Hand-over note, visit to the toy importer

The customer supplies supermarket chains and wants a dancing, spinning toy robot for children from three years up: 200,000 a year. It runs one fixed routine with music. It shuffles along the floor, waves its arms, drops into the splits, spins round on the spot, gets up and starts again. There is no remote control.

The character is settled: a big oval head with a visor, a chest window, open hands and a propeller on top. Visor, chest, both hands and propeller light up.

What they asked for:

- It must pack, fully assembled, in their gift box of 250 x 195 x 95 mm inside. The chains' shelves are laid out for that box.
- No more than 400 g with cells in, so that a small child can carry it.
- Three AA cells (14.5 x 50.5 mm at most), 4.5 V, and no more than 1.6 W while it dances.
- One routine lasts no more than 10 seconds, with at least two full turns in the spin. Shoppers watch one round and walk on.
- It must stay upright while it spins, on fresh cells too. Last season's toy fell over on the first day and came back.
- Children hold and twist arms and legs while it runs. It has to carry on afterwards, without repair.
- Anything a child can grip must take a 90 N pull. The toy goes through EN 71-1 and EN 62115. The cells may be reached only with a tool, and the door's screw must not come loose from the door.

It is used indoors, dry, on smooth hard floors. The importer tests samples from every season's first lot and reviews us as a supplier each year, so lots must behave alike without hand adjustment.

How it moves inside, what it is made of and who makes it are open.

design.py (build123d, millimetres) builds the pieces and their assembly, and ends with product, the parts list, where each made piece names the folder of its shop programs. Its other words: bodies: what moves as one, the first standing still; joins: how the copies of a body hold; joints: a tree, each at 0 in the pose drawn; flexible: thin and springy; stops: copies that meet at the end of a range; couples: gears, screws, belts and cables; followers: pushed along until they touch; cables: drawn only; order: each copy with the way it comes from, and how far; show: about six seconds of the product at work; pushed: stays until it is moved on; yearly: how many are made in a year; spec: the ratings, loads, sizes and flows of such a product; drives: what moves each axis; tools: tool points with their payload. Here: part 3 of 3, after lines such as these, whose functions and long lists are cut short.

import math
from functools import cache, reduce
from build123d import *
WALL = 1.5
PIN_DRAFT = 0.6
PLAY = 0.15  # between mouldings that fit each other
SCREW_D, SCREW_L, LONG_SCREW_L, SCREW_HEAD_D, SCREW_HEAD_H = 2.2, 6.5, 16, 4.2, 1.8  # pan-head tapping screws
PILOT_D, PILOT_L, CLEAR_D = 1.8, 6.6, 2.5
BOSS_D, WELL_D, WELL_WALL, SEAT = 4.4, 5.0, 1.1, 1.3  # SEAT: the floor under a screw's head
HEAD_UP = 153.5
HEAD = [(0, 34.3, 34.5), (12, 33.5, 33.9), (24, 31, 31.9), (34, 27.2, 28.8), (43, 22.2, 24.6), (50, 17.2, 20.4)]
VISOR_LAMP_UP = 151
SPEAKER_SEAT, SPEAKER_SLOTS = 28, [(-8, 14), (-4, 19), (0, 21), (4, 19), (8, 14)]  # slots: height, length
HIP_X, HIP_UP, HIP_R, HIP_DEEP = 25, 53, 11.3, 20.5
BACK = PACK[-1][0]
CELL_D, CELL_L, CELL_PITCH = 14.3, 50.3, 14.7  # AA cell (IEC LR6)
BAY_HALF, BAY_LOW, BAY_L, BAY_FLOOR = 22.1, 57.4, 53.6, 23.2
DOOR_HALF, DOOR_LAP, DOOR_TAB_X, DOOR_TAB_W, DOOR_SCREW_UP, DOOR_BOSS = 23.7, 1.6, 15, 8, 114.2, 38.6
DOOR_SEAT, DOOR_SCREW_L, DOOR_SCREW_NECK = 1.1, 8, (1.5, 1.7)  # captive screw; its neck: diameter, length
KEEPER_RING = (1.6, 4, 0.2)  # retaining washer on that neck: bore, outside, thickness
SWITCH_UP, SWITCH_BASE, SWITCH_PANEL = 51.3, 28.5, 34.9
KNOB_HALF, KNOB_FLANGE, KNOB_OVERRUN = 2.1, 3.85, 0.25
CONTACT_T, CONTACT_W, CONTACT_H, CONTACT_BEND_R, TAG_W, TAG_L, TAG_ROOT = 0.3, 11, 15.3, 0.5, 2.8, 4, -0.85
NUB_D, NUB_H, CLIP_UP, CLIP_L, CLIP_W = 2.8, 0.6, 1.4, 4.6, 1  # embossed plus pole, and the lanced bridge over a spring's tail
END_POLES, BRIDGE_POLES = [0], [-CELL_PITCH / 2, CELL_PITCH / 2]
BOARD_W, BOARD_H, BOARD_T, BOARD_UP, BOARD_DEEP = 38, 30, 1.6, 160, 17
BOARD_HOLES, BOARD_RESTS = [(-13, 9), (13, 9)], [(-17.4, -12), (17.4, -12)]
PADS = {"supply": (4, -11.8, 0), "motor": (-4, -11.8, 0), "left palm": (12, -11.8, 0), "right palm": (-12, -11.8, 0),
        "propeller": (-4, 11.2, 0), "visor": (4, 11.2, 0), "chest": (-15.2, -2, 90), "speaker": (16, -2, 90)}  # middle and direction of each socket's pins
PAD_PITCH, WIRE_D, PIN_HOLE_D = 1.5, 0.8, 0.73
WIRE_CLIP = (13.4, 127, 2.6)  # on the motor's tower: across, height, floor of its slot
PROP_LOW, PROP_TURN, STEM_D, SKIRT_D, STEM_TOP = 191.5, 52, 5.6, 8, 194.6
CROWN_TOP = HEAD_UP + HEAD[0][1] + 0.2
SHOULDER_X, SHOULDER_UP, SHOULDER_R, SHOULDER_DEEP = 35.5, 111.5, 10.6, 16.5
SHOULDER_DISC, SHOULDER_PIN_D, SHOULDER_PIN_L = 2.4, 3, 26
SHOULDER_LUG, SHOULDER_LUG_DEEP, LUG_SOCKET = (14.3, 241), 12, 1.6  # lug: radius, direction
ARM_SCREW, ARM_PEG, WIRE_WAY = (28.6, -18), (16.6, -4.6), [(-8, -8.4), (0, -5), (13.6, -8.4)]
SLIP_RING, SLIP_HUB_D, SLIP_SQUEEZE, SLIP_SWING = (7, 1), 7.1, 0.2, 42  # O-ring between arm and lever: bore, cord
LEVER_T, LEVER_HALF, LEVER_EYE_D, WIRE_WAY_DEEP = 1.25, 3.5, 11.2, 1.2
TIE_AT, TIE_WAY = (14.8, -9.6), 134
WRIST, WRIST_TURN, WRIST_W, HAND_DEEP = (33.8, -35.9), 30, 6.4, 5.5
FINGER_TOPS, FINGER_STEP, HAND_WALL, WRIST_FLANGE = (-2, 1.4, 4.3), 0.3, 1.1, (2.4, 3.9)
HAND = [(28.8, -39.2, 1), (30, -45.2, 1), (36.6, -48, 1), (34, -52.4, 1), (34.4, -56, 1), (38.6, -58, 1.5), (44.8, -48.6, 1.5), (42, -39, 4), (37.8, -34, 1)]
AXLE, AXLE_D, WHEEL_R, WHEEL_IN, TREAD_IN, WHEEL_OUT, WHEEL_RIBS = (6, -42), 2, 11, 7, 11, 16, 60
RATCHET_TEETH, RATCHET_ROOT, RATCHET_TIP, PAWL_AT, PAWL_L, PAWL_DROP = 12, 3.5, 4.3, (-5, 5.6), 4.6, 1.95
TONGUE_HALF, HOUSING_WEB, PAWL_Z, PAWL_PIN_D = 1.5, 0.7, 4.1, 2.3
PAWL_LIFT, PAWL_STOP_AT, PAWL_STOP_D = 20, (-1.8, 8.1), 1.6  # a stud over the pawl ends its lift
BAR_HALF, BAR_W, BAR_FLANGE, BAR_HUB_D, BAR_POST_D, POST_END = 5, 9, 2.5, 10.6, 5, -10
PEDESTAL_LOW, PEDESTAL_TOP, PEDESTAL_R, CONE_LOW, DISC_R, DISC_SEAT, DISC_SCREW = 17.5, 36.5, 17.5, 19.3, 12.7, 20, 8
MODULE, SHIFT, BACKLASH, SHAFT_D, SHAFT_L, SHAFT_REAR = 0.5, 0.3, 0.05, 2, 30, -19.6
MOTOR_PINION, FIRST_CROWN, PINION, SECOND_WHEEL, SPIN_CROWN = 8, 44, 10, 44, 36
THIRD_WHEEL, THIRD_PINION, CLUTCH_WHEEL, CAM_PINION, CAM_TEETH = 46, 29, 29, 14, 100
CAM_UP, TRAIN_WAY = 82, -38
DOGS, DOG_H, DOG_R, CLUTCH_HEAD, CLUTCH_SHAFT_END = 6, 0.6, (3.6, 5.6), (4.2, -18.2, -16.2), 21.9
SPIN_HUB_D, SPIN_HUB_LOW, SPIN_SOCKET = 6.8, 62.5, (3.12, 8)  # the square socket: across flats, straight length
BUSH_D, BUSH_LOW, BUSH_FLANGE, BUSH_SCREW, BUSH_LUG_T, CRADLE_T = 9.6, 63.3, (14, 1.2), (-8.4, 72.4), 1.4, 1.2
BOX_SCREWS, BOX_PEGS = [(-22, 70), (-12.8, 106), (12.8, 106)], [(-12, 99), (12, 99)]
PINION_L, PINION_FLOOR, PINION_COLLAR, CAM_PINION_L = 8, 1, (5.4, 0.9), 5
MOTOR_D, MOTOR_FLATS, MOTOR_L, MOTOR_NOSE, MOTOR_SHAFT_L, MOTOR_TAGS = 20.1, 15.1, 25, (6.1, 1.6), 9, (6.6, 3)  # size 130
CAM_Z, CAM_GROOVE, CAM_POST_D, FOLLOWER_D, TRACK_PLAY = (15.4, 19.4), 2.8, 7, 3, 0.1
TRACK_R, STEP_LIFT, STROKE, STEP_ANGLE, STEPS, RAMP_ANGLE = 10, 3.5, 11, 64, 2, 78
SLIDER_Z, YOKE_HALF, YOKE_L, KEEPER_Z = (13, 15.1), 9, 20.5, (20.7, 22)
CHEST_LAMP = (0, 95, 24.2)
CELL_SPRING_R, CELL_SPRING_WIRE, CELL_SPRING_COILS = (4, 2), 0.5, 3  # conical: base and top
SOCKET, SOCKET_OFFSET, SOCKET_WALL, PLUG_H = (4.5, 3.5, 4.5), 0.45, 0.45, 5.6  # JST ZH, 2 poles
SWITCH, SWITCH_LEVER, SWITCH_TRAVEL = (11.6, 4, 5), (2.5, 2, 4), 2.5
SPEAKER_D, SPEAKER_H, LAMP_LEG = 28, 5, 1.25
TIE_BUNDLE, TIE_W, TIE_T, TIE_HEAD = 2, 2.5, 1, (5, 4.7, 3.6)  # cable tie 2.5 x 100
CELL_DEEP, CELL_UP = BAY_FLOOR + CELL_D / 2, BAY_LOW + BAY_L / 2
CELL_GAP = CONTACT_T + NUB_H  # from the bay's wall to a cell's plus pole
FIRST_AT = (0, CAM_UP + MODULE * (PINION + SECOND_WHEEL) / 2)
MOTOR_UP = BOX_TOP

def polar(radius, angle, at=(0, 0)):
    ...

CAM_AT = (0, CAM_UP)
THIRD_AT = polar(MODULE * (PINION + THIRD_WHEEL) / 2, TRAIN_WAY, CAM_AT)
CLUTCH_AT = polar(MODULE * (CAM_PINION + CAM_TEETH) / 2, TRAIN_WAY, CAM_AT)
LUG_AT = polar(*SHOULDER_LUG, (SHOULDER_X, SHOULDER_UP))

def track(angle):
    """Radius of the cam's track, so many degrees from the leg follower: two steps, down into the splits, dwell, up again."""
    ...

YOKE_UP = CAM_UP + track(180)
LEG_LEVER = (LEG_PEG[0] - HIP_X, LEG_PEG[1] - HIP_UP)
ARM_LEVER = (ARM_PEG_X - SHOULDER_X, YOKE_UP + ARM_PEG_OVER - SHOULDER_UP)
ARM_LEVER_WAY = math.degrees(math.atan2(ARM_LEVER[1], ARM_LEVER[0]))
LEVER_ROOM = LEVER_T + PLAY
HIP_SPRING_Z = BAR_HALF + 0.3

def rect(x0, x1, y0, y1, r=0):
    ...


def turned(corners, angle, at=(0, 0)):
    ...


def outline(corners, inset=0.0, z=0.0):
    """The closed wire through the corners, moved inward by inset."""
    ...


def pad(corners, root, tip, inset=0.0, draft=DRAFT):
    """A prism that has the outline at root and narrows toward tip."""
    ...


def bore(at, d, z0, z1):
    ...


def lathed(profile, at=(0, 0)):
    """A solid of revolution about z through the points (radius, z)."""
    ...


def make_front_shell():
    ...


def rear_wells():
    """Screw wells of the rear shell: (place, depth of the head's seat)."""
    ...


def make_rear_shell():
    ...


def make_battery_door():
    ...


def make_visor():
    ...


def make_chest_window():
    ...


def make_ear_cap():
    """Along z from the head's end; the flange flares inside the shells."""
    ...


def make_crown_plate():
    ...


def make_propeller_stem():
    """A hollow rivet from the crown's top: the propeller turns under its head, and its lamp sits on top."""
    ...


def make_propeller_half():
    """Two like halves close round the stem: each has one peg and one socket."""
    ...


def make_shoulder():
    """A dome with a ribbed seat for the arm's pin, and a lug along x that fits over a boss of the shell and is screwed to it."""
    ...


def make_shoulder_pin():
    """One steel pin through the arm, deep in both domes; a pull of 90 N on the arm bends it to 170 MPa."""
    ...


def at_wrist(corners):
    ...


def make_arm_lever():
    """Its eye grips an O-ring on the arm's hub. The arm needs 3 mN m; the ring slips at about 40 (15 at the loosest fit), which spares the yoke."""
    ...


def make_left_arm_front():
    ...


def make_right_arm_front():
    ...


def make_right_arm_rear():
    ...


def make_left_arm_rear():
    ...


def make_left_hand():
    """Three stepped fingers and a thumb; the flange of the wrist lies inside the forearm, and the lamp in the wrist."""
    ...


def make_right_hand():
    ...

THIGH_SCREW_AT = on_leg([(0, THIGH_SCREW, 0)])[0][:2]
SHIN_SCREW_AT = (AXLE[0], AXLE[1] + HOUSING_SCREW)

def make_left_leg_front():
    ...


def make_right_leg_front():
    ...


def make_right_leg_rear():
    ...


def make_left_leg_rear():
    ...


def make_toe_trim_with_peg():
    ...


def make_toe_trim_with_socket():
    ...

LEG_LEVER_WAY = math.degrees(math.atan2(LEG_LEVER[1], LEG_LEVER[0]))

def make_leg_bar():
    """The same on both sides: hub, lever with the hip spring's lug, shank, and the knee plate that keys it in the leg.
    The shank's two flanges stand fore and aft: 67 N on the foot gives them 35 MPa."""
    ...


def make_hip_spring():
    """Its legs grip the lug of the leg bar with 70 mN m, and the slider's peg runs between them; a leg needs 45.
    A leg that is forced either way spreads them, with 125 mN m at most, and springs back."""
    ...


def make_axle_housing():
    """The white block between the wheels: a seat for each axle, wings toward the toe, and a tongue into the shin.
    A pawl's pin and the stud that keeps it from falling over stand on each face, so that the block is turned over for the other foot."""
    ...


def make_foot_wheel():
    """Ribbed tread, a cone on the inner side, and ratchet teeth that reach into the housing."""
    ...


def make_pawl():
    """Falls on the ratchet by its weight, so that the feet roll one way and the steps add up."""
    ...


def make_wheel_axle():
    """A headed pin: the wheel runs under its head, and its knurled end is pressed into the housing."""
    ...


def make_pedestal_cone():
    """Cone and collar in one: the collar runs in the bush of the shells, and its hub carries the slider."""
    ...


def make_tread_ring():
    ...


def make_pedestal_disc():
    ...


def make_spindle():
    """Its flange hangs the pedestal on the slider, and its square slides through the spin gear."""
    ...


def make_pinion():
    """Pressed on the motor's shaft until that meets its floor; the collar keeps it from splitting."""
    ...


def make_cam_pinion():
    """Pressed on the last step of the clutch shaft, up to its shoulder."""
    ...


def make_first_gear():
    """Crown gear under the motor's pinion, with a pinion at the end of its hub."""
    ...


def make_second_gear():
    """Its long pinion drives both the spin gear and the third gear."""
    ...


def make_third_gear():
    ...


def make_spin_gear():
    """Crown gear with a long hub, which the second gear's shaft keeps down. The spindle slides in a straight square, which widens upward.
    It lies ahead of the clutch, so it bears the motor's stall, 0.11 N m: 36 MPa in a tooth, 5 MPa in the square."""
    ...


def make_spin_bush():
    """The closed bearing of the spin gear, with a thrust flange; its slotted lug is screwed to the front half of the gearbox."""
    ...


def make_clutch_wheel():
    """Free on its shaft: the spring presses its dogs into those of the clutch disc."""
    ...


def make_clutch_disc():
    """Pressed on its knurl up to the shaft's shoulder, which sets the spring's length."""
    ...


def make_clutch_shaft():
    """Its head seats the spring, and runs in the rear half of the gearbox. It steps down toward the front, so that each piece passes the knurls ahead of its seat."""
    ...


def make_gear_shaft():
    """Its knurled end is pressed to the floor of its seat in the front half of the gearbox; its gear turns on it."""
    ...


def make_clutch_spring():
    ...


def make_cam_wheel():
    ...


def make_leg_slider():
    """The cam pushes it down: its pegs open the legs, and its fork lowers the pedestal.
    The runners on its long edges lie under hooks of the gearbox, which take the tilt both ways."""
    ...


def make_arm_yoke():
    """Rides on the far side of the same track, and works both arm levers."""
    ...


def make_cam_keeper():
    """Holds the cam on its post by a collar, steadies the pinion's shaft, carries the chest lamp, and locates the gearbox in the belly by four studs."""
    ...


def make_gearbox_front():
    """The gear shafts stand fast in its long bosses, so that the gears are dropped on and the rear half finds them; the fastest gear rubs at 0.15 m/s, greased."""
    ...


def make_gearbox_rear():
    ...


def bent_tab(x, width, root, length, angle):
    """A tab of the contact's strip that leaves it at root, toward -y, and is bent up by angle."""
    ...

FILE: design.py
def contact(places, tag_angle=90):
    """A plate with a nub and a lanced bridge for each cell: the nub is the plus pole; for the minus pole a spring's tail is pushed under the bridge and soldered.
    The tag under each is bent over behind the floor of the bay."""
    half, t, rise = max(places) + CONTACT_W / 2, CONTACT_T, CELL_SPRING_WIRE
    with BuildPart() as plate:
        with BuildSketch():
            add(Face(outline(rect(-half, half, 0, CONTACT_H, 0.6))))
            with Locations(*((x, CLIP_UP) for x in places)):
                Rectangle(CLIP_L, CLIP_W, mode=Mode.SUBTRACT)
        extrude(amount=t)
        for x in places:
            nub = lambda z: lathed([(0, z), (NUB_D / 2 + NUB_H, z), (NUB_D / 2, z + NUB_H), (0, z + NUB_H)], (x, CELL_D / 2))
            add(nub(t))
            add(nub(0), mode=Mode.SUBTRACT)
            arch = [(x - CLIP_L / 2, 0), (x - CLIP_L / 2 + t + rise, t + rise), (x + CLIP_L / 2 - t - rise, t + rise), (x + CLIP_L / 2, 0)]
            with BuildSketch(Plane.XZ.offset(-CLIP_UP)):
                Polygon(*arch, *((u, z + t) for u, z in reversed(arch)), align=None)
            extrude(amount=CLIP_W / 2, both=True)
        add([bent_tab(x, TAG_W, TAG_ROOT, TAG_L, tag_angle) for x in places])
    return plate.part


def make_end_contact():
    return contact(END_POLES)


def make_bridge_contact():
    return contact(BRIDGE_POLES)


def make_switch_knob():
    """From the switch's base, along its lever; its flange keeps it behind the panel."""
    panel = SWITCH_PANEL - SWITCH_BASE
    with BuildPart() as knob:
        add([pad(rect(-KNOB_FLANGE, KNOB_FLANGE, -1.92, 1.92), panel - 1.2, panel - PLAY), pad(rect(-KNOB_HALF, KNOB_HALF, -1.9, 1.9, 0.4), panel - PLAY, panel + 4.3, draft=PIN_DRAFT)])
        add(pad(rect(-SWITCH_LEVER[0] / 2 + 0.02, SWITCH_LEVER[0] / 2 - 0.02, -SWITCH_LEVER[1] / 2 + 0.02, SWITCH_LEVER[1] / 2 - 0.02), 0, SWITCH[2] + SWITCH_LEVER[2] + 0.2, draft=0), mode=Mode.SUBTRACT)
    return knob.part


def pad_places(name):
    """The two pins of a socket, plus first."""
    x, y, way = PADS[name]
    return [polar(s * PAD_PITCH / 2, way, (x, y)) for s in (-1, 1)]


def make_sound_board():
    with BuildPart() as board:
        with BuildSketch():
            Rectangle(BOARD_W, BOARD_H)
            with Locations(*BOARD_HOLES):
                Circle(CLEAR_D / 2, mode=Mode.SUBTRACT)
            with Locations(*(at for name in PADS for at in pad_places(name))):
                Circle(PIN_HOLE_D / 2, mode=Mode.SUBTRACT)
        extrude(amount=BOARD_T)
    return board.part


# ================================================================ Bought parts

def tapping_screw(length, neck=None):
    """Pan head with a cross recess; neck: diameter and length of a waist under the head."""
    r = SCREW_D / 2
    shank = [(r, -neck[1]), (neck[0] / 2, -neck[1]), (neck[0] / 2, 0)] if neck else [(r, 0)]
    with BuildPart() as screw:
        add(lathed([(0, -length), (0.2, -length), (r, 1.76 - length), *shank, (SCREW_HEAD_D / 2, 0), (SCREW_HEAD_D / 2, 1.06), (1.4, SCREW_HEAD_H), (0, SCREW_HEAD_H)]))
        with BuildSketch(Plane.XY.offset(SCREW_HEAD_H)):
            Rectangle(2.2, 0.5)
            Rectangle(0.5, 2.2)
        extrude(amount=-0.9, mode=Mode.SUBTRACT)
    return screw.part


def make_screw():
    return tapping_screw(SCREW_L)


def make_long_screw():
    return tapping_screw(LONG_SCREW_L)


def make_door_screw():
    return tapping_screw(DOOR_SCREW_L, DOOR_SCREW_NECK)


def make_slip_ring():
    inside, cord = SLIP_RING
    with BuildPart() as ring:
        Torus((inside + cord) / 2, cord / 2)
    return ring.part


def make_screw_keeper():
    """The screw's thread springs its four teeth aside once; they then lie in the neck, under the door."""
    inside, outside, thickness = KEEPER_RING
    with BuildPart() as washer:
        with BuildSketch():
            Circle(outside / 2)
            Circle(inside / 2, mode=Mode.SUBTRACT)
            Rectangle(outside - 1.2, 0.3, mode=Mode.SUBTRACT)
            Rectangle(0.3, outside - 1.2, mode=Mode.SUBTRACT)
        extrude(amount=thickness)
    return washer.part


def make_cell_spring():
    """From the contact's plate to the cell's minus pole, with its tail toward the bay's floor. Free it is 7.5 long: a cell of 49.2 to 50.5 gets 3 to 4 N."""
    (base, top), r = CELL_SPRING_R, CELL_SPRING_WIRE / 2
    rise, turns = BAY_L - CELL_L - CELL_GAP - CONTACT_T - 2 * r, CELL_SPRING_COILS
    cone = [(*polar(base - 0.2 + (top - base) * k / (12 * turns), 270 + 30 * k), r + 0.1 + (rise - 0.1) * min(k / (12 * turns - 6), 1)) for k in range(12 * turns + 1)]
    with BuildPart() as spring:
        with Locations((0, 0, r)):
            Torus(base, r)
        with BuildLine() as coils:
            wire = Spline(*cone)
        with BuildSketch(Plane(wire @ 0, z_dir=wire % 0)):
            Circle(r)
        sweep(path=coils.wire())
        with BuildSketch(Plane.XZ.offset(base)):
            with Locations((0, r)):
                Circle(r - 0.005)
        extrude(amount=CELL_D / 2 - CLIP_UP + CLIP_W / 2 - base)
    return spring.part


def plug_section(grow=0.0):
    """The plug's body with its key, which fits the socket one way only."""
    long, wide = (size - 2 * (SOCKET_WALL - grow) for size in SOCKET[:2])
    with BuildSketch() as section:
        with Locations((0, -SOCKET_OFFSET)):
            Rectangle(long, wide)
        with Locations((0, -SOCKET_OFFSET - wide / 2)):
            Rectangle(1 + 2 * grow, 2 * SOCKET_WALL + 4 * grow)
    return section.sketch


def make_socket():
    """Stands on the board, with its pins through it."""
    long, wide, high = SOCKET
    with BuildPart() as header:
        with Locations((0, -SOCKET_OFFSET, high / 2)):
            Box(long, wide, high)
        extrude(Pos(0, 0, 1) * plug_section(0.02), amount=high, mode=Mode.SUBTRACT)
        add([bore((s * PAD_PITCH / 2, 0), 0.5, -2.7, 3.4) for s in (1, -1)])
    return header.part


def make_plug():
    with BuildPart() as housing:
        extrude(Pos(0, 0, 1) * plug_section(), amount=PLUG_H - 1)
        add(pad(rect(-SOCKET[0] / 2, SOCKET[0] / 2, -SOCKET_OFFSET - 1.3, 1.3 - SOCKET_OFFSET), SOCKET[2] + 0.3, PLUG_H, draft=0))
        add([bore((s * PAD_PITCH / 2, 0), d, low, high) for s in (1, -1) for d, low, high in ((0.5, 0, 3.6), (WIRE_D + 0.1, PLUG_H - 1, PLUG_H))], mode=Mode.SUBTRACT)
    return housing.part


def make_cable_tie():
    """Drawn closed round a pair of wires along y, with its tail cut off."""
    r, (long, wide, high) = TIE_BUNDLE / 2, TIE_HEAD
    with BuildPart() as tie:
        with Locations((-r - TIE_T / 2, 0, -r - high / 2)):
            Box(long, wide, high)
            fillet(tie.edges().filter_by(Axis.Z), long / 5)
            fillet(tie.faces().sort_by(Axis.Z)[0].edges(), TIE_T / 3)
            Box(2 * TIE_T, TIE_W + 0.6, high, mode=Mode.SUBTRACT)
            Box(TIE_T, TIE_W, high)
        with BuildSketch(Plane.XZ):
            Circle(r + TIE_T)
            with Locations((-(r + TIE_T) / 2, -(r + TIE_T) / 2)):
                Rectangle(r + TIE_T, r + TIE_T)
            Circle(r, mode=Mode.SUBTRACT)
            with Locations((-r / 2, -r / 2)):
                Rectangle(r, r, mode=Mode.SUBTRACT)
        extrude(amount=TIE_W / 2, both=True)
    return tie.part


def make_cell():
    with BuildPart() as cell:
        add(lathed([(0, 0), (6.75, 0), (CELL_D / 2, 0.5), (CELL_D / 2, 48.6), (6.75, 49.1), (2.55, 49.1), (2.55, CELL_L), (0, CELL_L)]))
    return cell.part


def lamp(d, length):
    with BuildPart() as led:
        add([bore((0, 0), d + 0.8, 0, 1), bore((0, 0), d, 1, length - d / 2)])
        with Locations((0, 0, length - d / 2)):
            Sphere(d / 2)
        with Locations((-LAMP_LEG, 0, -2), (LAMP_LEG, 0, -2)):
            Box(0.5, 0.5, 4)
    return led.part


def make_lamp():
    return lamp(3, 5.2)


def make_visor_lamp():
    return lamp(5, 8.6)


def make_motor():
    with BuildPart() as motor:
        for inset, top, low in ((0, 0, 5 - MOTOR_L), (1, 5 - MOTOR_L, -MOTOR_L)):  # steel can, plastic end cap
            with BuildSketch(Plane.XY.offset(top)):
                Circle((MOTOR_D - inset) / 2)
                Rectangle(MOTOR_D + 1, MOTOR_FLATS - inset, mode=Mode.INTERSECT)
            extrude(amount=low - top)
        fillet(motor.faces().sort_by(Axis.Z)[-1].edges(), 0.9)
        add([bore((0, 0), MOTOR_NOSE[0], 0, MOTOR_NOSE[1]), bore((0, 0), MOTOR_NOSE[0], -MOTOR_L, -MOTOR_L - 1.5)])
        add(bore((0, 0), SHAFT_D + 0.04, -2.6, 3), mode=Mode.SUBTRACT)
        with Locations(*((s * MOTOR_TAGS[0], 0, -MOTOR_L - MOTOR_TAGS[1] / 2) for s in (1, -1))):
            Box(0.4, 2, MOTOR_TAGS[1])
    return motor.part


def make_motor_shaft():
    with BuildPart() as shaft:
        add(bore((0, 0), SHAFT_D, -2.5, MOTOR_SHAFT_L))
        chamfer(shaft.edges().group_by(Axis.Z)[-1], 0.2)
    return shaft.part


def make_switch():
    long, wide, high = SWITCH
    with BuildPart() as body:
        add([pad(rect(0.2 - long / 2, long / 2 - 0.2, 0.2 - wide / 2, wide / 2 - 0.2), 0, high, draft=0), pad(rect(-long / 2, long / 2, -wide / 2, wide / 2), 0.8, high, draft=0)])
        with Locations((0, 0, high)):
            Box(SWITCH_LEVER[0] + SWITCH_TRAVEL + 0.2, SWITCH_LEVER[1] + 0.2, 2, mode=Mode.SUBTRACT)
        with Locations(*((k * SWITCH_TRAVEL, 0, -1.2) for k in (-1, 0, 1))):
            Box(0.6, 0.4, 4)
    return body.part


def make_switch_lever():
    with BuildPart() as lever:
        with Locations((0, 0, SWITCH[2] - 0.95)):
            Box(*SWITCH_LEVER[:2], SWITCH_LEVER[2] + 0.95, align=(Align.CENTER, Align.CENTER, Align.MIN))
    return lever.part


def make_speaker():
    """Basket with its magnet, gasket and solder tags; the sound goes to +z."""
    rim = SPEAKER_D / 2
    with BuildPart() as basket:
        add(lathed([(0, -2.6), (11, -2.6), (11.2, -0.6), (rim - 2, -0.6), (rim - 2, 0), (rim, 0), (rim, -1.1), (11.7, -1.1), (11.4, -3.1), (6.75, -3.1), (6.75, -SPEAKER_H), (0, -SPEAKER_H)]))
        with PolarLocations(8.9, 6):
            Cylinder(1.1, 20, mode=Mode.SUBTRACT)
        with Locations((0, -8.9, -3.4)):
            Box(5.1, 3.6, 0.6)
    return basket.part


def make_speaker_cone():
    with BuildPart() as cone:
        add(lathed([(0, -0.8), (2.4, -1.1), (4.9, -2), (9.2, -0.6), (SPEAKER_D / 2 - 2.02, -0.6), (SPEAKER_D / 2 - 2.02, -0.35), (9.2, -0.35), (4.9, -1.75), (2.4, -0.85), (0, -0.55)]))
    return cone.part


# ================================================================ Places

def stand(at=(0, 0), ahead=0.0, turn=0.0, back=False):
    """Stands a piece up in the robot: at (across, height), so far ahead of the seam, facing forward or back."""
    return Rot(90, 0, 0) * Pos(*at, ahead) * Rot(0, 0, turn) * Rot(0, 180 * back, 0)


def spot(at, ahead=0.0):
    return [at[0], -ahead, at[1]]


def sided(at, s, origin=(0, 0)):
    """A point of the left side (s = 1) on either side."""
    return (s * (origin[0] + at[0]), origin[1] + at[1])


def in_mesh(turn, teeth, other, way):
    """The angle of a gear that meshes with one that stands at turn; way points from that one to this."""
    return way + 180 - (180 - teeth * (way - turn)) / other


SIDES = (1, -1)
HIP, SHOULDER = (HIP_X, HIP_UP), (SHOULDER_X, SHOULDER_UP)
SECOND_TURN = 270
THIRD_TURN = in_mesh(SECOND_TURN, PINION, THIRD_WHEEL, TRAIN_WAY)
CLUTCH_TURN = in_mesh(THIRD_TURN, THIRD_PINION, CLUTCH_WHEEL, TRAIN_WAY)
CAM_PINION_TURN = in_mesh(0, CAM_TEETH, CAM_PINION, TRAIN_WAY)
SPIN_TURN = 180 / SPIN_CROWN
MOTOR_AT = Pos(0, 0, MOTOR_UP) * Rot(180, 0, 0)
SWITCH_AT = Pos(0, SWITCH_BASE, SWITCH_UP) * Rot(-90, 0, 0)
KNOB_AT = SWITCH_AT * Pos(-SWITCH_TRAVEL / 2, 0, 0)
PEDESTAL_AT = Rot(0, 0, SPIN_TURN)
PALM_LAMP = at_wrist([(0, WRIST_FLANGE[1] + 1, 0)])[0]
LOW_END, HIGH_END = Pos(0, BAY_FLOOR, BAY_LOW), Pos(0, BAY_FLOOR, BAY_LOW + BAY_L) * Rot(0, 180, 0)
CELLS = [(-CELL_PITCH, True), (0, False), (CELL_PITCH, True)]  # across; whether the plus pole points down
MINUS_POLES = [Pos(x, CELL_DEEP, CELL_UP) * Rot(0, 180 * down, 0) * Pos(0, 0, -BAY_L / 2) for x, down in CELLS]
SOCKETS = [stand((x, BOARD_UP + y), BOARD_T - BOARD_DEEP, way) for x, y, way in PADS.values()]

SCREWS = {
    "shell": [stand(at, -seat, back=True) for at, seat in rear_wells()[:-2]],
    "gearbox": [stand(at, -SEAT, back=True) for at in BOX_SCREWS],
    "keeper": [stand(CAM_AT, KEEPER_Z[1])],
    "front shoulders": [stand(sided(LUG_AT, s), SHOULDER_LUG_DEEP - SEAT, back=True) for s in SIDES],
    "rear shoulders": [stand(sided(LUG_AT, s), SEAT - SHOULDER_LUG_DEEP) for s in SIDES],
    "board": [stand((x, BOARD_UP + y), BOARD_T - BOARD_DEEP) for x, y in BOARD_HOLES],
    "bush": [stand(BUSH_SCREW, -BUSH_LUG_T / 2 - 0.05, back=True)],
    "pedestal": [PEDESTAL_AT * Pos(0, s * DISC_SCREW, DISC_SEAT) * Rot(180, 0, 0) for s in SIDES],
    **{f"{name} arm": [stand(sided(ARM_SCREW, s, SHOULDER), -SEAT, back=True)] for name, s in (("left", 1), ("right", -1))},
}
LEG_SCREWS = [stand(sided(at, s, HIP), -low - SEAT, back=True) for s in SIDES for at, low in ((THIGH_SCREW_AT, BAR_HALF), (SHIN_SCREW_AT, TONGUE_HALF))]
HIP_SCREWS = [stand(at, -seat, back=True) for at, seat in rear_wells()[-2:]]  # through the rear shell and the gearbox into the hip posts
HIP_SCREW_NAMES = [f"Long screw-{len(LEG_SCREWS) + k + 1}" for k in range(len(HIP_SCREWS))]


def screws(where):
    """The names of those copies."""
    first = sum(len(SCREWS[key]) for key in list(SCREWS)[: list(SCREWS).index(where)])
    return [f"Screw-{first + k + 1}" for k in range(len(SCREWS[where]))]


if __name__ == "__main__":
    ear, shoulder, propeller, bar, housing, wheel, pawl, axle = make_ear_cap(), make_shoulder(), make_propeller_half(), make_leg_bar(), make_axle_housing(), make_foot_wheel(), make_pawl(), make_wheel_axle()
    peg_trim, socket_trim, shaft, led, cell, screw = make_toe_trim_with_peg(), make_toe_trim_with_socket(), make_gear_shaft(), make_lamp(), make_cell(), make_screw()
    end_contact, bridge_contact, long_screw, lever, slip_ring, tie = make_end_contact(), make_bridge_contact(), make_long_screw(), make_arm_lever(), make_slip_ring(), make_cable_tie()
    shoulder_pin, hip_spring, cell_spring, header, plug = make_shoulder_pin(), make_hip_spring(), make_cell_spring(), make_socket(), make_plug()
    assembly = Compound(children=[
        stand(back=True) * make_rear_shell(),  # Rear shell-1
        stand() * make_front_shell(),  # Front shell-1
        stand(back=True) * make_battery_door(),  # Battery door-1
        stand() * make_visor(),  # Visor-1
        stand() * make_chest_window(),  # Chest window-1
        stand() * make_crown_plate(),  # Crown plate-1
        *[Pos(s * HEAD[-1][0], 0, HEAD_UP) * Rot(0, s * 90, 0) * Rot(0, 0, 90) * ear for s in SIDES],  # Ear cap
        Pos(0, 0, CROWN_TOP) * make_propeller_stem(),  # Propeller stem-1
        *[Rot(0, 0, PROP_TURN) * stand(back=back) * propeller for back in (False, True)],  # Propeller half
        *[stand(sided(SHOULDER, s), 0, 90 + s * (SHOULDER_LUG[1] - 90) + 180 * back, back) * shoulder for back in (False, True) for s in SIDES],  # Shoulder
        *[stand(sided(SHOULDER, s), -SHOULDER_PIN_L / 2) * shoulder_pin for s in SIDES],  # Shoulder pin
        stand(SHOULDER) * make_left_arm_front(),  # Left arm front-1
        stand(SHOULDER, back=True) * make_left_arm_rear(),  # Left arm rear-1
        stand(SHOULDER) * make_left_hand(),  # Left hand-1
        stand(sided(SHOULDER, -1)) * make_right_arm_front(),  # Right arm front-1
        stand(sided(SHOULDER, -1), back=True) * make_right_arm_rear(),  # Right arm rear-1
        stand(sided(SHOULDER, -1)) * make_right_hand(),  # Right hand-1
        *[stand(sided(SHOULDER, s), PLAY / 2, 90 + s * (ARM_LEVER_WAY - 90)) * lever for s in SIDES],  # Arm lever
        *[stand(sided(SHOULDER, s), LEVER_ROOM / 2) * slip_ring for s in SIDES],  # Slip ring

        *[stand(sided(TIE_AT, s, SHOULDER), -WIRE_WAY_DEEP / 2, s * (TIE_WAY - 90), s < 0) * tie for s in SIDES],  # Cable tie
        stand(HIP) * make_left_leg_front(),  # Left leg front-1
        stand(HIP, back=True) * make_left_leg_rear(),  # Left leg rear-1
        stand(sided(HIP, -1)) * make_right_leg_front(),  # Right leg front-1
        stand(sided(HIP, -1), back=True) * make_right_leg_rear(),  # Right leg rear-1
        *[stand(sided(HIP, s), back=s < 0) * bar for s in SIDES],  # Leg bar
        *[stand(sided(HIP, s), HIP_SPRING_Z, 90 + s * (LEG_LEVER_WAY - 90)) * hip_spring for s in SIDES],  # Hip spring
        *[stand(sided(HIP, s), back=s < 0) * peg_trim for s in SIDES],  # Toe trim with peg
        *[stand(sided(HIP, s), back=s > 0) * socket_trim for s in SIDES],  # Toe trim with socket
        *[stand(sided(AXLE, s, HIP), back=s > 0) * housing for s in SIDES],  # Axle housing
        *[stand(sided(AXLE, s, HIP), back=back) * axle for s in SIDES for back in (False, True)],  # Wheel axle
        *[stand(sided(AXLE, s, HIP), back=back) * wheel for s in SIDES for back in (False, True)],  # Foot wheel
        *[stand(sided(AXLE, s, HIP), back=True) * Pos(*PAWL_AT, PAWL_Z) * pawl for s in SIDES],  # Pawl
        PEDESTAL_AT * make_pedestal_cone(),  # Pedestal cone-1
        PEDESTAL_AT * make_tread_ring(),  # Tread ring-1
        PEDESTAL_AT * make_pedestal_disc(),  # Pedestal disc-1
        PEDESTAL_AT * make_spindle(),  # Spindle-1
        PEDESTAL_AT * Pos(0, 0, CAM_UP) * make_spin_gear(),  # Spin gear-1
        make_spin_bush(),  # Spin bush-1
        stand() * make_gearbox_front(),  # Gearbox front-1
        stand(back=True) * make_gearbox_rear(),  # Gearbox rear-1
        MOTOR_AT * make_motor(),  # Motor-1
        MOTOR_AT * make_motor_shaft(),  # Motor shaft-1
        MOTOR_AT * Pos(0, 0, MOTOR_SHAFT_L + PINION_FLOOR - PINION_L) * Rot(0, 0, 180 / MOTOR_PINION) * make_pinion(),  # Pinion-1
        stand(CLUTCH_AT, CAM_Z[0], CAM_PINION_TURN) * make_cam_pinion(),  # Cam pinion-1
        *[stand(at, SHAFT_REAR) * shaft for at in (FIRST_AT, CAM_AT, THIRD_AT)],  # Gear shaft
        stand(FIRST_AT) * make_first_gear(),  # First gear-1
        stand(CAM_AT, 0, SECOND_TURN) * make_second_gear(),  # Second gear-1
        stand(THIRD_AT, 0, THIRD_TURN) * make_third_gear(),  # Third gear-1
        stand(CLUTCH_AT, 0, CLUTCH_TURN) * make_clutch_wheel(),  # Clutch wheel-1
        stand(CLUTCH_AT, 0, CLUTCH_TURN) * make_clutch_disc(),  # Clutch disc-1
        stand(CLUTCH_AT) * make_clutch_shaft(),  # Clutch shaft-1
        stand(CLUTCH_AT, CLUTCH_HEAD[2]) * make_clutch_spring(),  # Clutch spring-1
        stand(CAM_AT) * make_cam_wheel(),  # Cam wheel-1
        stand() * make_cam_keeper(),  # Cam keeper-1
        stand() * make_leg_slider(),  # Leg slider-1
        stand((0, YOKE_UP)) * make_arm_yoke(),  # Arm yoke-1
        *[end * Pos(-CELL_PITCH, 0, 0) * end_contact for end in (LOW_END, HIGH_END)],  # End contact
        *[end * Pos(CELL_PITCH / 2, 0, 0) * bridge_contact for end in (LOW_END, HIGH_END)],  # Bridge contact
        *[pole * Pos(0, 0, CONTACT_T) * cell_spring for pole in MINUS_POLES],  # Cell spring
        *[pole * Pos(0, 0, BAY_L - CELL_GAP - CELL_L) * cell for pole in MINUS_POLES],  # Cell
        stand((0, DOOR_SCREW_UP), 2 * KEEPER_RING[2] - DOOR_BOSS, back=True) * make_screw_keeper(),  # Screw keeper-1
        stand((0, DOOR_SCREW_UP), -DOOR_BOSS - DOOR_SEAT, back=True) * make_door_screw(),  # Door screw-1
        SWITCH_AT * make_switch(),  # Switch-1
        KNOB_AT * make_switch_lever(),  # Switch lever-1
        KNOB_AT * make_switch_knob(),  # Switch knob-1
        stand((0, BOARD_UP), -BOARD_DEEP) * make_sound_board(),  # Sound board-1
        *[place * header for place in SOCKETS],  # Socket
        *[place * plug for place in SOCKETS],  # Plug
        stand((0, HEAD_UP), -SPEAKER_SEAT, back=True) * make_speaker(),  # Speaker-1
        stand((0, HEAD_UP), -SPEAKER_SEAT, back=True) * make_speaker_cone(),  # Speaker cone-1
        stand((0, VISOR_LAMP_UP), HEAD[0][2] - 12) * make_visor_lamp(),  # Visor lamp-1
        *[stand(sided(PALM_LAMP, s, SHOULDER), 0, s * WRIST_TURN) * Rot(90, 0, 0) * led for s in SIDES],  # Lamp
        stand(CHEST_LAMP[:2], CHEST_LAMP[2]) * Rot(90, 0, 0) * led,  # Lamp-3
        Pos(0, 0, STEM_TOP) * led,  # Lamp-4
        *[place * screw for places in SCREWS.values() for place in places],  # Screw
        *[place * long_screw for place in LEG_SCREWS + HIP_SCREWS],  # Long screw
    ])


# ================================================================ Product

WHITE, BLACK, BLUE, NATURAL = "white plastic", "black plastic", "#1a2fd6 translucent plastic", "#efeadb plastic"
POM, MOTOR, SWITCH_NAME, SPEAKER = "acetal (POM)", "small brushed DC motor 130, 6 V, 12500 rpm", "slide switch SPDT, 11.6 x 4, 2.5 mm travel, lever 4, 1 A 6 V", "small loudspeaker 28 x 5, 8 ohm, 0.5 W"
MADE = [
    ("ABS", WHITE, ["Front shell", "Rear shell", "Battery door", "Left arm front", "Left arm rear", "Right arm front", "Right arm rear",
                    "Left leg front", "Left leg rear", "Right leg front", "Right leg rear", "Axle housing"]),
    ("ABS", BLACK, ["Crown plate", "Ear cap", "Shoulder", "Toe trim with peg", "Toe trim with socket", "Pedestal disc", "Gearbox front", "Gearbox rear", "Cam keeper"]),
    ("ABS", "#d8301c plastic", ["Switch knob"]),
    ("PC", BLUE, ["Visor", "Chest window", "Propeller half", "Propeller stem", "Left hand", "Right hand"]),
    (POM, NATURAL, ["Pinion", "Second gear", "Spin bush", "Clutch wheel", "Cam wheel", "Arm lever"]),
    (POM, WHITE, ["Pedestal cone"]),
    (POM, BLACK, ["Foot wheel", "Leg bar"]),
    ("PA6", NATURAL, ["First gear", "Third gear", "Spin gear", "Clutch disc", "Cam pinion", "Arm yoke", "Pawl"]),
    ("PA6-GF30", NATURAL, ["Leg slider"]),
    ("TPE", "black rubber", ["Tread ring"]),
    ("cold-heading steel C10C", "nickel", ["Gear shaft", "Clutch shaft", "Wheel axle", "Spindle", "Shoulder pin"]),
    ("spring steel", "steel", ["Clutch spring", "Hip spring"]),
    ("steel DC01", "nickel", ["End contact", "Bridge contact"]),
    ("FR4", "green", ["Sound board"]),
]
PIECES = {name: {"folder": name.lower().replace(" ", "_"), "material": material, "finish": finish} for material, finish, names in MADE for name in names}
for name in ("End contact", "Bridge contact"):
    PIECES[name]["set"] = True
PIECES["Hip spring"]["flexible"] = True

FRONT, REAR, UP, DOWN = [0, -1, 0], [0, 1, 0], [0, 0, 1], [0, 0, -1]
LIMBS = [("left", 1, 1), ("right", -1, 2)]
WHEELS = [(side, s, n, f"{side} {end} wheel", ahead, 2 * n - (ahead > 0)) for side, s, n in LIMBS for end, ahead in (("front", 1), ("rear", -1))]
CAM_RATIO = (CAM_TEETH / CAM_PINION) * (CLUTCH_WHEEL / THIRD_PINION) * (THIRD_WHEEL / PINION) * (SECOND_WHEEL / PINION) * (FIRST_CROWN / MOTOR_PINION)  # 795 to 1; the spin has 87 to 1
# On its regulated 3.3 V the motor spins the body at 63 rpm, and at 79 if it had no load at all; leaning in its bearings, the body would lift its tread at 95.
MOTOR_RPM, MOTOR_RATED, TRAIN_YIELD = 5500, 0.0005, 0.5
CAM_SPEED, CLUTCH_SLIP = round(MOTOR_RPM * 6 / CAM_RATIO), 0.4  # rising from the splits takes 0.1 N m at the cam; the motor would stall at 0.8
# In the splits the wheels stand 4.6 over the tread; all play and the body's lean take 2.2 of that.
LANDS, LEAVES = 185, 303  # between these angles of the cam the pedestal is on the floor


def lever_angle(lever, drop):
    """How far a forked lever turns while its peg sinks by drop."""
    return math.degrees(math.atan2(lever[1], -lever[0]) - math.atan2(lever[1] - drop, -lever[0]))


HIP_RANGE = [0, lever_angle(LEG_LEVER, STROKE)]
YOKE_RANGE = [TRACK_R - track(180), TRACK_R + STROKE - track(180)]
ARM_RANGE = [lever_angle(ARM_LEVER, -rise) for rise in YOKE_RANGE[::-1]]


def hinge(name, on, moves, at, axis=FRONT, **more):
    return {"name": name, "type": "hinge", "on": on, "moves": moves, "at": at, "axis": axis, **more}


def slide(name, on, moves, at, axis, span, **more):
    return {"name": name, "type": "slide", "on": on, "moves": moves, "at": at, "axis": axis, "range": span, **more}


def put(copies, way=None, travel=40, **more):
    return {"put": [copies] if isinstance(copies, str) else copies, **({"from": way, "travel": travel} if way else {}), **more}


def group(name, *steps):
    return {"group": name, "steps": list(steps)}


def arm_steps(side, n):
    name = side.title()
    return [group(f"{side} hand", put(f"{name} hand-1"), put(f"Lamp-{n}", REAR, 15)),
            group(f"{side} arm", put(f"{name} arm front-1"), put(f"Slip ring-{n}", REAR, 10), put(f"Arm lever-{n}", REAR, 10), put(f"@{side} hand", REAR, 20),
                  put(f"Cable tie-{n}", in_place="tied"), put(f"{name} arm rear-1", REAR, 20), put(screws(f"{side} arm"), REAR, 20))]


def toe_trims(n):
    """The front and the rear trim of a foot."""
    return [f"Toe trim with peg-{n}", f"Toe trim with socket-{n}"][:: 1 if n == 1 else -1]


def leg_steps(side, n):
    name, trims = side.title(), toe_trims(n)
    return [group(f"{side} wheels", put(f"Axle housing-{n}"), put(f"Pawl-{n}", REAR, 10),
                  *(put(f"{part}-{k}", way, 20) for k, way in ((2 * n - 1, FRONT), (2 * n, REAR)) for part in ("Foot wheel", "Wheel axle"))),
            group(f"{side} leg", put(f"{name} leg front-1"), put(f"Leg bar-{n}", REAR, 30), put(f"@{side} wheels", REAR), put(f"{name} leg rear-1", REAR, 30), put([f"Long screw-{2 * n - 1}", f"Long screw-{2 * n}"], REAR, 35),
                  put(trims[0], FRONT, 30), put(trims[1], REAR, 30), put(f"Hip spring-{n}", FRONT, 15))]


def plugs(*names):
    return [f"Plug-{list(PADS).index(name) + 1}" for name in names]


def on_pad(name, pole):
    """The last stretch of a wire: square into its plug on the board."""
    x, up = pad_places(name)[pole]
    return [(x, BOARD_DEEP - BOARD_T - PLUG_H - lift, BOARD_UP + up) for lift in (2.6, -0.9)]


def wire(colour, points, first=()):
    """A wire through points of the torso; first: those before them, on another body."""
    stops = [*first, *(("torso", p) for p in points)]
    spots = [Vector(*p) for _, p in stops]
    ways = [(b - a).normalized() for a, b in zip(spots, spots[1:])]
    return {"d": WIRE_D, "finish": f"{colour} rubber", "through": [[body, list(p), list((a + b).normalized())] for (body, p), a, b in zip(stops, ways[:1] + ways, ways + ways[-1:])]}


def pair(name, points):
    """Plus and minus side by side; points(e) gives the way of one, with e = -1 or 1."""
    return [wire(colour, [*points(e), *on_pad(name, pole)]) for pole, (colour, e) in enumerate(POLES)]


def palm_pair(side, s):
    """From the lamp up the arm, through a tie that stops at its wall, round the pivot, through a slack loop and the clip on the motor's tower."""
    wires, (clip_x, clip_up, clip_floor) = [], WIRE_CLIP
    for pole, (colour, e) in enumerate(POLES):
        k, (inner, middle, outer) = -e * s, WIRE_WAY
        forearm = [*(p[:2] for p in at_wrist([(-k * LAMP_LEG, up, 0) for up in (8.7, 11.4)])), (22.4 - k / 2, -20.4 - k / 3)]
        upper = [*(p[:2] for p in turned([(along, 0.45 * k, 0) for along in (-3, 1.6)], TIE_WAY, TIE_AT)),
                 *((x, y - k / 2) for x, y in ((10, (10 * outer[1] + (outer[0] - 10) * middle[1]) / outer[0]), middle, (inner[0], inner[1] - 0.1)))]
        arm = [(f"{side} arm", spot(sided(p, s, SHOULDER), ahead)) for points, ahead in ((forearm, 0), (upper, -WIRE_WAY_DEEP / 2)) for p in points]
        held = -clip_floor - 1 + k / 2
        loop = [(23.2 - k / 2, 3.4, 101.6 - k / 2), (20.6 - k / 2, 6.8, 103), (20.6 - k / 2, 7.4, 108), (16.4, 4 + k / 2, 115.6),
                *((clip_x, held, clip_up + up) for up in (-6, -2.4, 2.4, 6)), (13 - k / 2, 1, 142)]
        wires.append(wire(colour, [*((s * x, y, z) for x, y, z in loop), *on_pad(f"{side} palm", pole)], arm))
    return wires


# Supply: three AA cells in series, 4.5 V; 0.35 A running and 0.7 A at stall. All wires are 0.8 mm over the sheath, good for 1 A
#   Plus runs from the lower end contact through the slide switch to the board; minus from the upper end contact to the board.
#   Chip rail, 4.1 V, 0.14 A: through a Schottky diode, so that cells put in backwards do no harm, and a 0.5 A resettable fuse.
#   Motor rail, 3.3 V, 0.2 A: from the chip rail through a 0.25 A resettable fuse, which a stall trips, and a regulator; pair "motor".
#   Speaker, 8 ohm: a transistor driven by the sound chip; pair "speaker".
#   Five lamps, 8 mA each: outputs of the chip through resistors; pairs "visor", "chest", "propeller", "left palm" and "right palm".
#   Each pair is soldered to its part on the bench, and ends in a keyed plug, good for 1 A, on the front of the board.
#   There are no brakes, encoders or sensors; the switch stops everything.
POLES = [("red", -1), ("black", 1)]
TAG_DEEP, SWITCH_PINS = BAY_FLOOR + TAG_ROOT - CONTACT_BEND_R - CONTACT_T - 0.2, SWITCH_BASE - 3.1
CABLES = [
    wire("red", [(-CELL_PITCH, TAG_DEEP, BAY_LOW + 2.6), (-11, 20.4, 58), (-6, 21, 55), (-1, 22.4, 52.4), (0, SWITCH_PINS, SWITCH_UP)]),
    wire("red", [(SWITCH_TRAVEL, SWITCH_PINS, SWITCH_UP), (SWITCH_TRAVEL, 22.4, 52.6), (3.6, 20.4, 57), (5, 20.4, 66), (5, 20.4, 87), (5, 20.4, 104), (5, 20.2, 109), (4.4, 17, 114.6), (3.6, 12.6, 121), (3, 11.6, 137), (3.2, 7.6, 143.4), *on_pad("supply", 0)]),
    wire("black", [(CELL_PITCH, TAG_DEEP, BAY_LOW + BAY_L - 2.6), (12.6, 19.8, 112.4), (9, 15.6, 115.6), (6.6, 12.2, 122), (5.4, 11.4, 137), (4.8, 7.6, 143.4), *on_pad("supply", 1)]),
    *pair("motor", lambda e: [(e * MOTOR_TAGS[0], 0, MOTOR_UP + MOTOR_L + MOTOR_TAGS[1] - 0.2), (e * 6 - 0.4, 0, 142.4), (e * 3 - 2.6, 2.4, 147)]),
    *pair("speaker", lambda e: [(-e * 1.5, SPEAKER_SEAT - 3.8, HEAD_UP - 8.9), (4 - e * 1.5, 21.6 + e * 0.6, 146), (14, 22.4 + e * 0.6, 153.6 + e / 2), (21.6, 18, 157 + e * 0.6), (21.6, 9, 158 + e * 0.7)]),
    *pair("visor", lambda e: [(e * LAMP_LEG, 15.8 - HEAD[0][2], VISOR_LAMP_UP), (e * LAMP_LEG + 1.4, -14, VISOR_LAMP_UP - 0.4 - e / 2),
                              (14, -12, 146 - e / 2), (28 + e / 2, -9, 148 - e / 2), (32 + e / 2, -7, 158), (21, -4, 165 + e / 2), (8, 2, 170 + e / 2)]),  # the loop lets the front shell lift off
    *pair("propeller", lambda e: [(e * 1.1, 0, STEM_TOP - 3.8), (e * 0.7, 0, 187), (e * 0.7, 0, 177), (e * 0.7 - 2.4, 2.6, 172.4)]),
    *pair("chest", lambda e: [(e * LAMP_LEG, -CHEST_LAMP[2], CHEST_LAMP[1] + 3.8), (e * 0.7 - 1, -23.4, 106), (e * 0.5 - 3, -18, 115.4), (e * 0.5 - 4, -12.6, 121.4), (e * 0.5 - 6, -11.4, 136), (e * 0.5 - 13, 0, 154 + e)]),
    *(cable for side, s, n in LIMBS for cable in palm_pair(side, s)),
]

SPRUNG = ("Bridge contact-2", "Bridge contact-1", "End contact-2")  # at the minus pole of each cell
TORSO = [*(f"{name}-1" for name in ("Rear shell", "Front shell", "Battery door", "Visor", "Chest window", "Crown plate", "Propeller stem", "Gearbox front", "Gearbox rear", "Cam keeper", "Spin bush",
                                    "Motor", "Switch", "Sound board", "Speaker", "Speaker cone", "Visor lamp")), "Lamp-3", "Lamp-4", "Screw keeper-1", "Door screw-1", *HIP_SCREW_NAMES,
         *(f"{name}-{k + 1}" for name, count in (("Ear cap", 2), ("Shoulder", 4), ("Shoulder pin", 2), ("Gear shaft", 3), ("End contact", 2), ("Bridge contact", 2),
                                                   ("Cell spring", 3), ("Cell", 3), ("Socket", len(PADS)), ("Plug", len(PADS))) for k in range(count)),
         *(name for where in ("shell", "gearbox", "bush", "keeper", "front shoulders", "rear shoulders", "board") for name in screws(where))]

product = {
    "name": "Dancing, spinning toy robot",
    "yearly": 200000,
    "pieces": {
        **PIECES,
        "Screw": {"bought": "TAPPING 2.2x6.5"},
        "Long screw": {"bought": "TAPPING 2.2x16"},
        "Door screw": {"bought": "captive pan-head tapping screw 2.2 x 8, waisted to 1.5", "material": "steel", "finish": "zinc steel",
                       "threads": [{"male": True, "d": SCREW_D, "pitch": -1, "from": [0, 0, -DOOR_SCREW_NECK[1]], "to": [0, 0, -DOOR_SCREW_L]}]},
        "Slip ring": {"bought": "ORING 7x1"},
        "Screw keeper": {"bought": "toothed retaining washer for captive screws 2.2, 4 x 0.2", "material": "stainless spring steel 301", "finish": "steel", "flexible": True},
        "Cell spring": {"bought": "conical contact spring for AA cells, wire 0.5, free length 7.5, nickel-plated", "material": "spring steel", "finish": "nickel", "flexible": True},
        "Socket": {"bought": "board socket JST B2B-ZR, 2 poles, 1.5 mm, 1 A", "material": "pa66", "finish": NATURAL, "grams": 0.08},
        "Plug": {"bought": "crimp plug JST ZHR-2, 2 poles, 1.5 mm, 1 A", "material": "pa66", "finish": NATURAL, "grams": 0.05},
        "Cable tie": {"bought": "cable tie 2.5 x 100, nylon, 80 N, closed on two wires", "material": "pa66", "finish": "natural white nylon", "grams": 0.1},
        "Cell": {"bought": "CELL AA", "grams": 23},
        "Lamp": {"bought": "LED 3", "finish": "clear"},
        "Visor lamp": {"bought": "LED 5", "finish": "clear"},
        "Motor": {"bought": MOTOR, "material": "steel", "finish": "zinc steel", "grams": 16.6},
        "Motor shaft": {"bought": MOTOR, "material": "steel", "finish": "steel", "grams": 0.27},
        "Switch": {"bought": SWITCH_NAME, "material": "zinc steel", "finish": "zinc steel", "grams": 0.51},
        "Switch lever": {"bought": SWITCH_NAME, "material": "pom", "finish": BLACK, "grams": 0.04},
        "Speaker": {"bought": SPEAKER, "material": "zinc steel", "finish": "zinc steel", "grams": 5.3},
        "Speaker cone": {"bought": SPEAKER, "material": "polyester film", "finish": "black", "grams": 0.16, "flexible": True},
    },
    "bodies": {
        "pedestal": ["Spindle-1", "Pedestal cone-1", "Tread ring-1", "Pedestal disc-1", *screws("pedestal")],
        "torso": TORSO,
        "rotor": ["Motor shaft-1", "Pinion-1"],
        "first gear": ["First gear-1"],
        "second gear": ["Second gear-1"],
        "third gear": ["Third gear-1"],
        "clutch": ["Clutch shaft-1", "Clutch wheel-1", "Clutch disc-1", "Clutch spring-1", "Cam pinion-1"],  # the wheel slips round the shaft under overload
        "cam": ["Cam wheel-1"],
        "leg slider": ["Leg slider-1"],
        "arm yoke": ["Arm yoke-1"],
        "spin gear": ["Spin gear-1"],
        "propeller": ["Propeller half-1", "Propeller half-2"],
        "knob": ["Switch lever-1", "Switch knob-1"],
        **{f"{side} arm": [*(f"{side.title()} {part}-1" for part in ("arm front", "arm rear", "hand")), *screws(f"{side} arm"),
                           *(f"{part}-{n}" for part in ("Lamp", "Arm lever", "Slip ring", "Cable tie"))] for side, s, n in LIMBS},  # a forced arm slips round its lever
        **{f"{side} leg": [*(f"{part}-{n}" for part in ("Leg bar", "Hip spring", "Axle housing", "Toe trim with peg", "Toe trim with socket")),
                           f"{side.title()} leg front-1", f"{side.title()} leg rear-1", *(f"{part}-{k}" for part in ("Long screw", "Wheel axle") for k in (2 * n - 1, 2 * n))] for side, s, n in LIMBS},  # a forced leg spreads its spring
        **{name: [f"Foot wheel-{k}"] for side, s, n, name, ahead, k in WHEELS},
        **{f"{side} pawl": [f"Pawl-{n}"] for side, s, n in LIMBS},
    },
    "joins": [
        ["Visor-1", "Front shell-1", "glue"], ["Chest window-1", "Front shell-1", "glue"], ["Speaker-1", "Rear shell-1", "glue"],
        ["Visor lamp-1", "Visor-1", "glue"], ["Lamp-1", "Left hand-1", "glue"], ["Lamp-2", "Right hand-1", "glue"], ["Lamp-3", "Cam keeper-1", "glue"], ["Lamp-4", "Propeller stem-1", "glue"],
        ["Propeller stem-1", "Crown plate-1", "glue"], ["Propeller half-1", "Propeller half-2", "glue"], ["Switch knob-1", "Switch lever-1", "press"],
        *([f"{kind} contact-{n}", "Rear shell-1", "stake"] for kind in ("End", "Bridge") for n in (1, 2)),  # their tags are bent over behind the floor
        *(join for side, s, n in LIMBS for join in ([f"Slip ring-{n}", f"{side.title()} arm front-1", "press"], [f"Arm lever-{n}", f"Slip ring-{n}", "press"])),
        *([f"Cell spring-{n}", plate, "solder"] for n, plate in enumerate(SPRUNG, 1)),
        *(join for k in range(1, len(PADS) + 1) for join in ([f"Socket-{k}", "Sound board-1", "solder"], [f"Plug-{k}", f"Socket-{k}", "press"])),
        *([f"Hip spring-{n}", f"Leg bar-{n}", "clamp"] for side, s, n in LIMBS),
        ["Pinion-1", "Motor shaft-1", "press"], ["Cam pinion-1", "Clutch shaft-1", "press"], ["Clutch disc-1", "Clutch shaft-1", "press"],
        *([f"Gear shaft-{n}", "Gearbox front-1", "press"] for n in (1, 2, 3)),
        ["Pedestal cone-1", "Spindle-1", "press"],
        *([f"Wheel axle-{k}", f"Axle housing-{n}", "press"] for side, s, n, name, ahead, k in WHEELS),
        *([f"Toe trim with peg-{n}", f"Toe trim with socket-{n}", "glue"] for n in (1, 2)),
        *([trim, f"{side.title()} leg {half}-1", "glue"] for side, s, n in LIMBS for trim, half in zip(toe_trims(n), ("front", "rear"))),  # ABS cement on the ankle's seat, round the spigot
    ],
    "joints": [
        slide("pedestal lift", "pedestal", "spin gear", [0, 0, SPIN_HUB_LOW], UP, [0, STROKE], holds_by=["Spindle-1", "Leg slider-1"]),  # the slider's fork is caught under the flange
        hinge("body spin", "spin gear", "torso", [0, 0, SPIN_HUB_LOW], DOWN),
        hinge("dance", "torso", "cam", spot(CAM_AT, CAM_Z[0]), REAR),
        hinge("clutch", "torso", "clutch", spot(CLUTCH_AT), REAR),
        hinge("third gear", "torso", "third gear", spot(THIRD_AT), REAR),
        hinge("second gear", "torso", "second gear", spot(CAM_AT), REAR),
        hinge("first gear", "torso", "first gear", spot(FIRST_AT), REAR),
        hinge("motor", "torso", "rotor", [0, 0, MOTOR_UP], UP),
        slide("leg slider", "torso", "leg slider", spot((0, CAM_UP - TRACK_R), SLIDER_Z[0]), DOWN, [0, STROKE], holds_by=["Leg slider-1", "Cam wheel-1"]),  # its pin is caught in the groove
        slide("arm yoke", "torso", "arm yoke", spot((0, YOKE_UP), SLIDER_Z[0]), UP, YOKE_RANGE),
        *(hinge(f"{side} hip", "torso", f"{side} leg", spot(sided(HIP, s)), [0, -s, 0], range=HIP_RANGE) for side, s, n in LIMBS),
        *(hinge(f"{side} shoulder", "torso", f"{side} arm", spot(sided(SHOULDER, s)), [0, -s, 0], range=ARM_RANGE) for side, s, n in LIMBS),
        *(hinge(name, f"{side} leg", name, spot(sided(AXLE, s, HIP), ahead * TREAD_IN), REAR) for side, s, n, name, ahead, k in WHEELS),
        *(hinge(f"{side} pawl", f"{side} leg", f"{side} pawl", spot((s * (HIP_X + AXLE[0]) - PAWL_AT[0], HIP_UP + AXLE[1] + PAWL_AT[1]), -PAWL_Z), REAR, range=[-2, PAWL_LIFT]) for side, s, n in LIMBS),
        hinge("propeller", "torso", "propeller", [0, 0, PROP_LOW], UP),
        slide("switch", "torso", "knob", [0, SWITCH_PANEL, SWITCH_UP], [1, 0, 0], [0, SWITCH_TRAVEL], holds_by=["Switch lever-1", "Switch-1"]),
    ],
    "stops": [{"joint": f"{side} pawl", "at": PAWL_LIFT, "between": [f"Pawl-{n}", f"Axle housing-{n}"]} for side, s, n in LIMBS],
    "couples": [
        {"follows": "clutch", "drive": "dance", "ratio": -CAM_TEETH / CAM_PINION, "between": ["Cam pinion-1", "Cam wheel-1"]},
        {"follows": "third gear", "drive": "clutch", "ratio": -CLUTCH_WHEEL / THIRD_PINION, "between": ["Third gear-1", "Clutch wheel-1"]},
        {"follows": "second gear", "drive": "third gear", "ratio": -THIRD_WHEEL / PINION, "between": ["Second gear-1", "Third gear-1"]},
        {"follows": "first gear", "drive": "second gear", "ratio": -SECOND_WHEEL / PINION, "between": ["First gear-1", "Second gear-1"]},
        {"follows": "motor", "drive": "first gear", "ratio": -FIRST_CROWN / MOTOR_PINION, "between": ["Pinion-1", "First gear-1"]},
        {"follows": "body spin", "drive": "second gear", "ratio": PINION / SPIN_CROWN, "between": ["Spin gear-1", "Second gear-1"]},
        *({"follows": f"{side} hip", "drive": "leg slider", "ratio": HIP_RANGE[1] / STROKE, "between": [f"Hip spring-{n}", "Leg slider-1"]} for side, s, n in LIMBS),  # a peg between the spring's legs, within 0.3 degrees of this ratio
    ],
    "followers": [
        {"joint": "leg slider", "between": ["Leg slider-1", "Cam wheel-1"], "pushed": True},
        {"joint": "arm yoke", "between": ["Arm yoke-1", "Cam wheel-1"], "pushed": True},
        {"joint": "pedestal lift", "between": ["Leg slider-1", "Pedestal cone-1"], "toward": -1},  # the flange lifts the pedestal when it is off the floor
        *({"joint": f"{side} shoulder", "between": [f"Arm lever-{n}", "Arm yoke-1"], "pushed": True} for side, s, n in LIMBS),
        *({"joint": f"{side} pawl", "between": [f"Pawl-{n}", f"Foot wheel-{2 * n}"], "toward": -1} for side, s, n in LIMBS),
    ],
    "drives": [{"joint": "dance", "by": ["Motor-1", "Motor shaft-1"], "rated": round(MOTOR_RATED * CAM_RATIO * TRAIN_YIELD, 2), "peak": CLUTCH_SLIP, "speed": CAM_SPEED}],
    "tools": [{"on": f"{side.title()} hand-1", "at": spot(sided(HAND[5], s, SHOULDER)), "payload_kg": 0} for side, s, n in LIMBS],  # the hands only light up
    "cables": CABLES,
    "order": [
        *(step for side, s, n in LIMBS for step in arm_steps(side, n) + leg_steps(side, n)),
        group("motor", put(["Motor-1", "Motor shaft-1"]), put("Pinion-1", DOWN, 10)),
        group("clutch", put("Clutch shaft-1"), put("Clutch spring-1", FRONT, 45), put("Clutch wheel-1", FRONT), put("Clutch disc-1", FRONT)),
        group("pedestal", put("Pedestal cone-1"), put("Spindle-1", UP, 15), put("Tread ring-1", DOWN, 10), put("Pedestal disc-1", DOWN, 10), put(screws("pedestal"), DOWN, 15),
              put("Spin bush-1", UP, 20), put("Spin gear-1", UP, 20)),
        group("gearbox", put("Gearbox front-1"), put([f"Gear shaft-{n}" for n in (1, 2, 3)], REAR, 20), put("Leg slider-1", DOWN, 50), put("@motor", REAR),
              put("@pedestal", REAR), put(screws("bush"), REAR, 30), put("@left leg", REAR, 60), put("@right leg", REAR, 60),
              put("@clutch", REAR, 45), put("First gear-1", REAR), put("Third gear-1", REAR), put("Second gear-1", REAR), put("Gearbox rear-1", REAR, 45), put(screws("gearbox"), REAR, 30),
              put("Arm yoke-1", FRONT, 30), put("Cam pinion-1", FRONT, 10), put("Cam wheel-1", FRONT, 10), put("Cam keeper-1", FRONT, 10), put(screws("keeper"), FRONT, 15), put("Lamp-3", FRONT, 15)),
        group("stem", put("Propeller stem-1"), put("Lamp-4", UP, 10), put("Propeller half-1", [*polar(1, PROP_TURN - 90), 0], 20), put("Propeller half-2", [*polar(1, PROP_TURN + 90), 0], 20)),
        group("crown", put("Crown plate-1"), put("@stem", UP, 15)),
        group("switch", put(["Switch-1", "Switch lever-1"]), put("Switch knob-1", REAR, 10)),
        group("visor", put("Visor-1"), put("Visor lamp-1", REAR, 15)),
        group("front", put("Front shell-1"), put("@visor", REAR), put("Chest window-1", REAR), put(["Shoulder-1", "Shoulder-2"], REAR, 25), put(screws("front shoulders"), REAR, 25)),
        group("board", put("Sound board-1"), put([f"Socket-{k + 1}" for k in range(len(PADS))], FRONT, 10)),
        *(group(f"contact {n}", put(plate), put(f"Cell spring-{n}", path=[[0, CLIP_W + 0.2, 0], [0, 0, -5 if down else 5]]))
          for n, (plate, (x, down)) in enumerate(zip(SPRUNG, CELLS), 1)),
        put("Rear shell-1"),
        put("End contact-1", REAR, 30), *(put(f"@contact {n}", REAR, 30) for n in (1, 2, 3)),
        put("@switch", FRONT, 60), put(["Speaker-1", "Speaker cone-1"], FRONT, 50), put("@board", FRONT), put(screws("board"), FRONT), put(plugs("supply", "speaker"), FRONT, 10),
        put(["Shoulder-3", "Shoulder-4"], FRONT), put(screws("rear shoulders"), FRONT), put(["Shoulder pin-1", "Shoulder pin-2"], FRONT),
        put("@left arm", FRONT), put("@right arm", FRONT), put("@gearbox", FRONT, 60), put(HIP_SCREW_NAMES, REAR), put(plugs("left palm", "right palm", "motor", "chest"), FRONT, 10),
        put(["Ear cap-1", "Ear cap-2"], FRONT), put("@crown", FRONT, 60), put(plugs("propeller", "visor"), FRONT, 10), put("@front", FRONT, 60), put(screws("shell"), REAR, 60),
        put(["Cell-1", "Cell-2", "Cell-3"], REAR, 25), put("Screw keeper-1", REAR, 10),
        put("Battery door-1", [0, 0.26, 0.97], 20, turn={"at": [0, BACK - WALL, BAY_LOW - DOOR_LAP], "axis": [1, 0, 0], "angle": -15}), put("Door screw-1", REAR, 15),
    ],
    "show": [
        {"move": {"switch": SWITCH_TRAVEL}, "light": True, "seconds": 0.3},
        {"move": {"dance": LANDS, **{name: -180 for side, s, n, name, ahead, k in WHEELS}}, "seconds": round(LANDS / CAM_SPEED, 1), "steady": True},
        {"move": {"dance": LEAVES, "propeller": -720}, "seconds": round((LEAVES - LANDS) / CAM_SPEED, 1), "steady": True},  # the free propeller lags behind the spin
        {"move": {"dance": 360, "propeller": -360}, "seconds": round((360 - LEAVES) / CAM_SPEED, 1), "steady": True},  # and then runs on
    ],
    "spec": {"size": [160, 76, 210], "grams": 315, "volts": 4.5, "watts": 1.6},  # the mass is estimated link by link
}
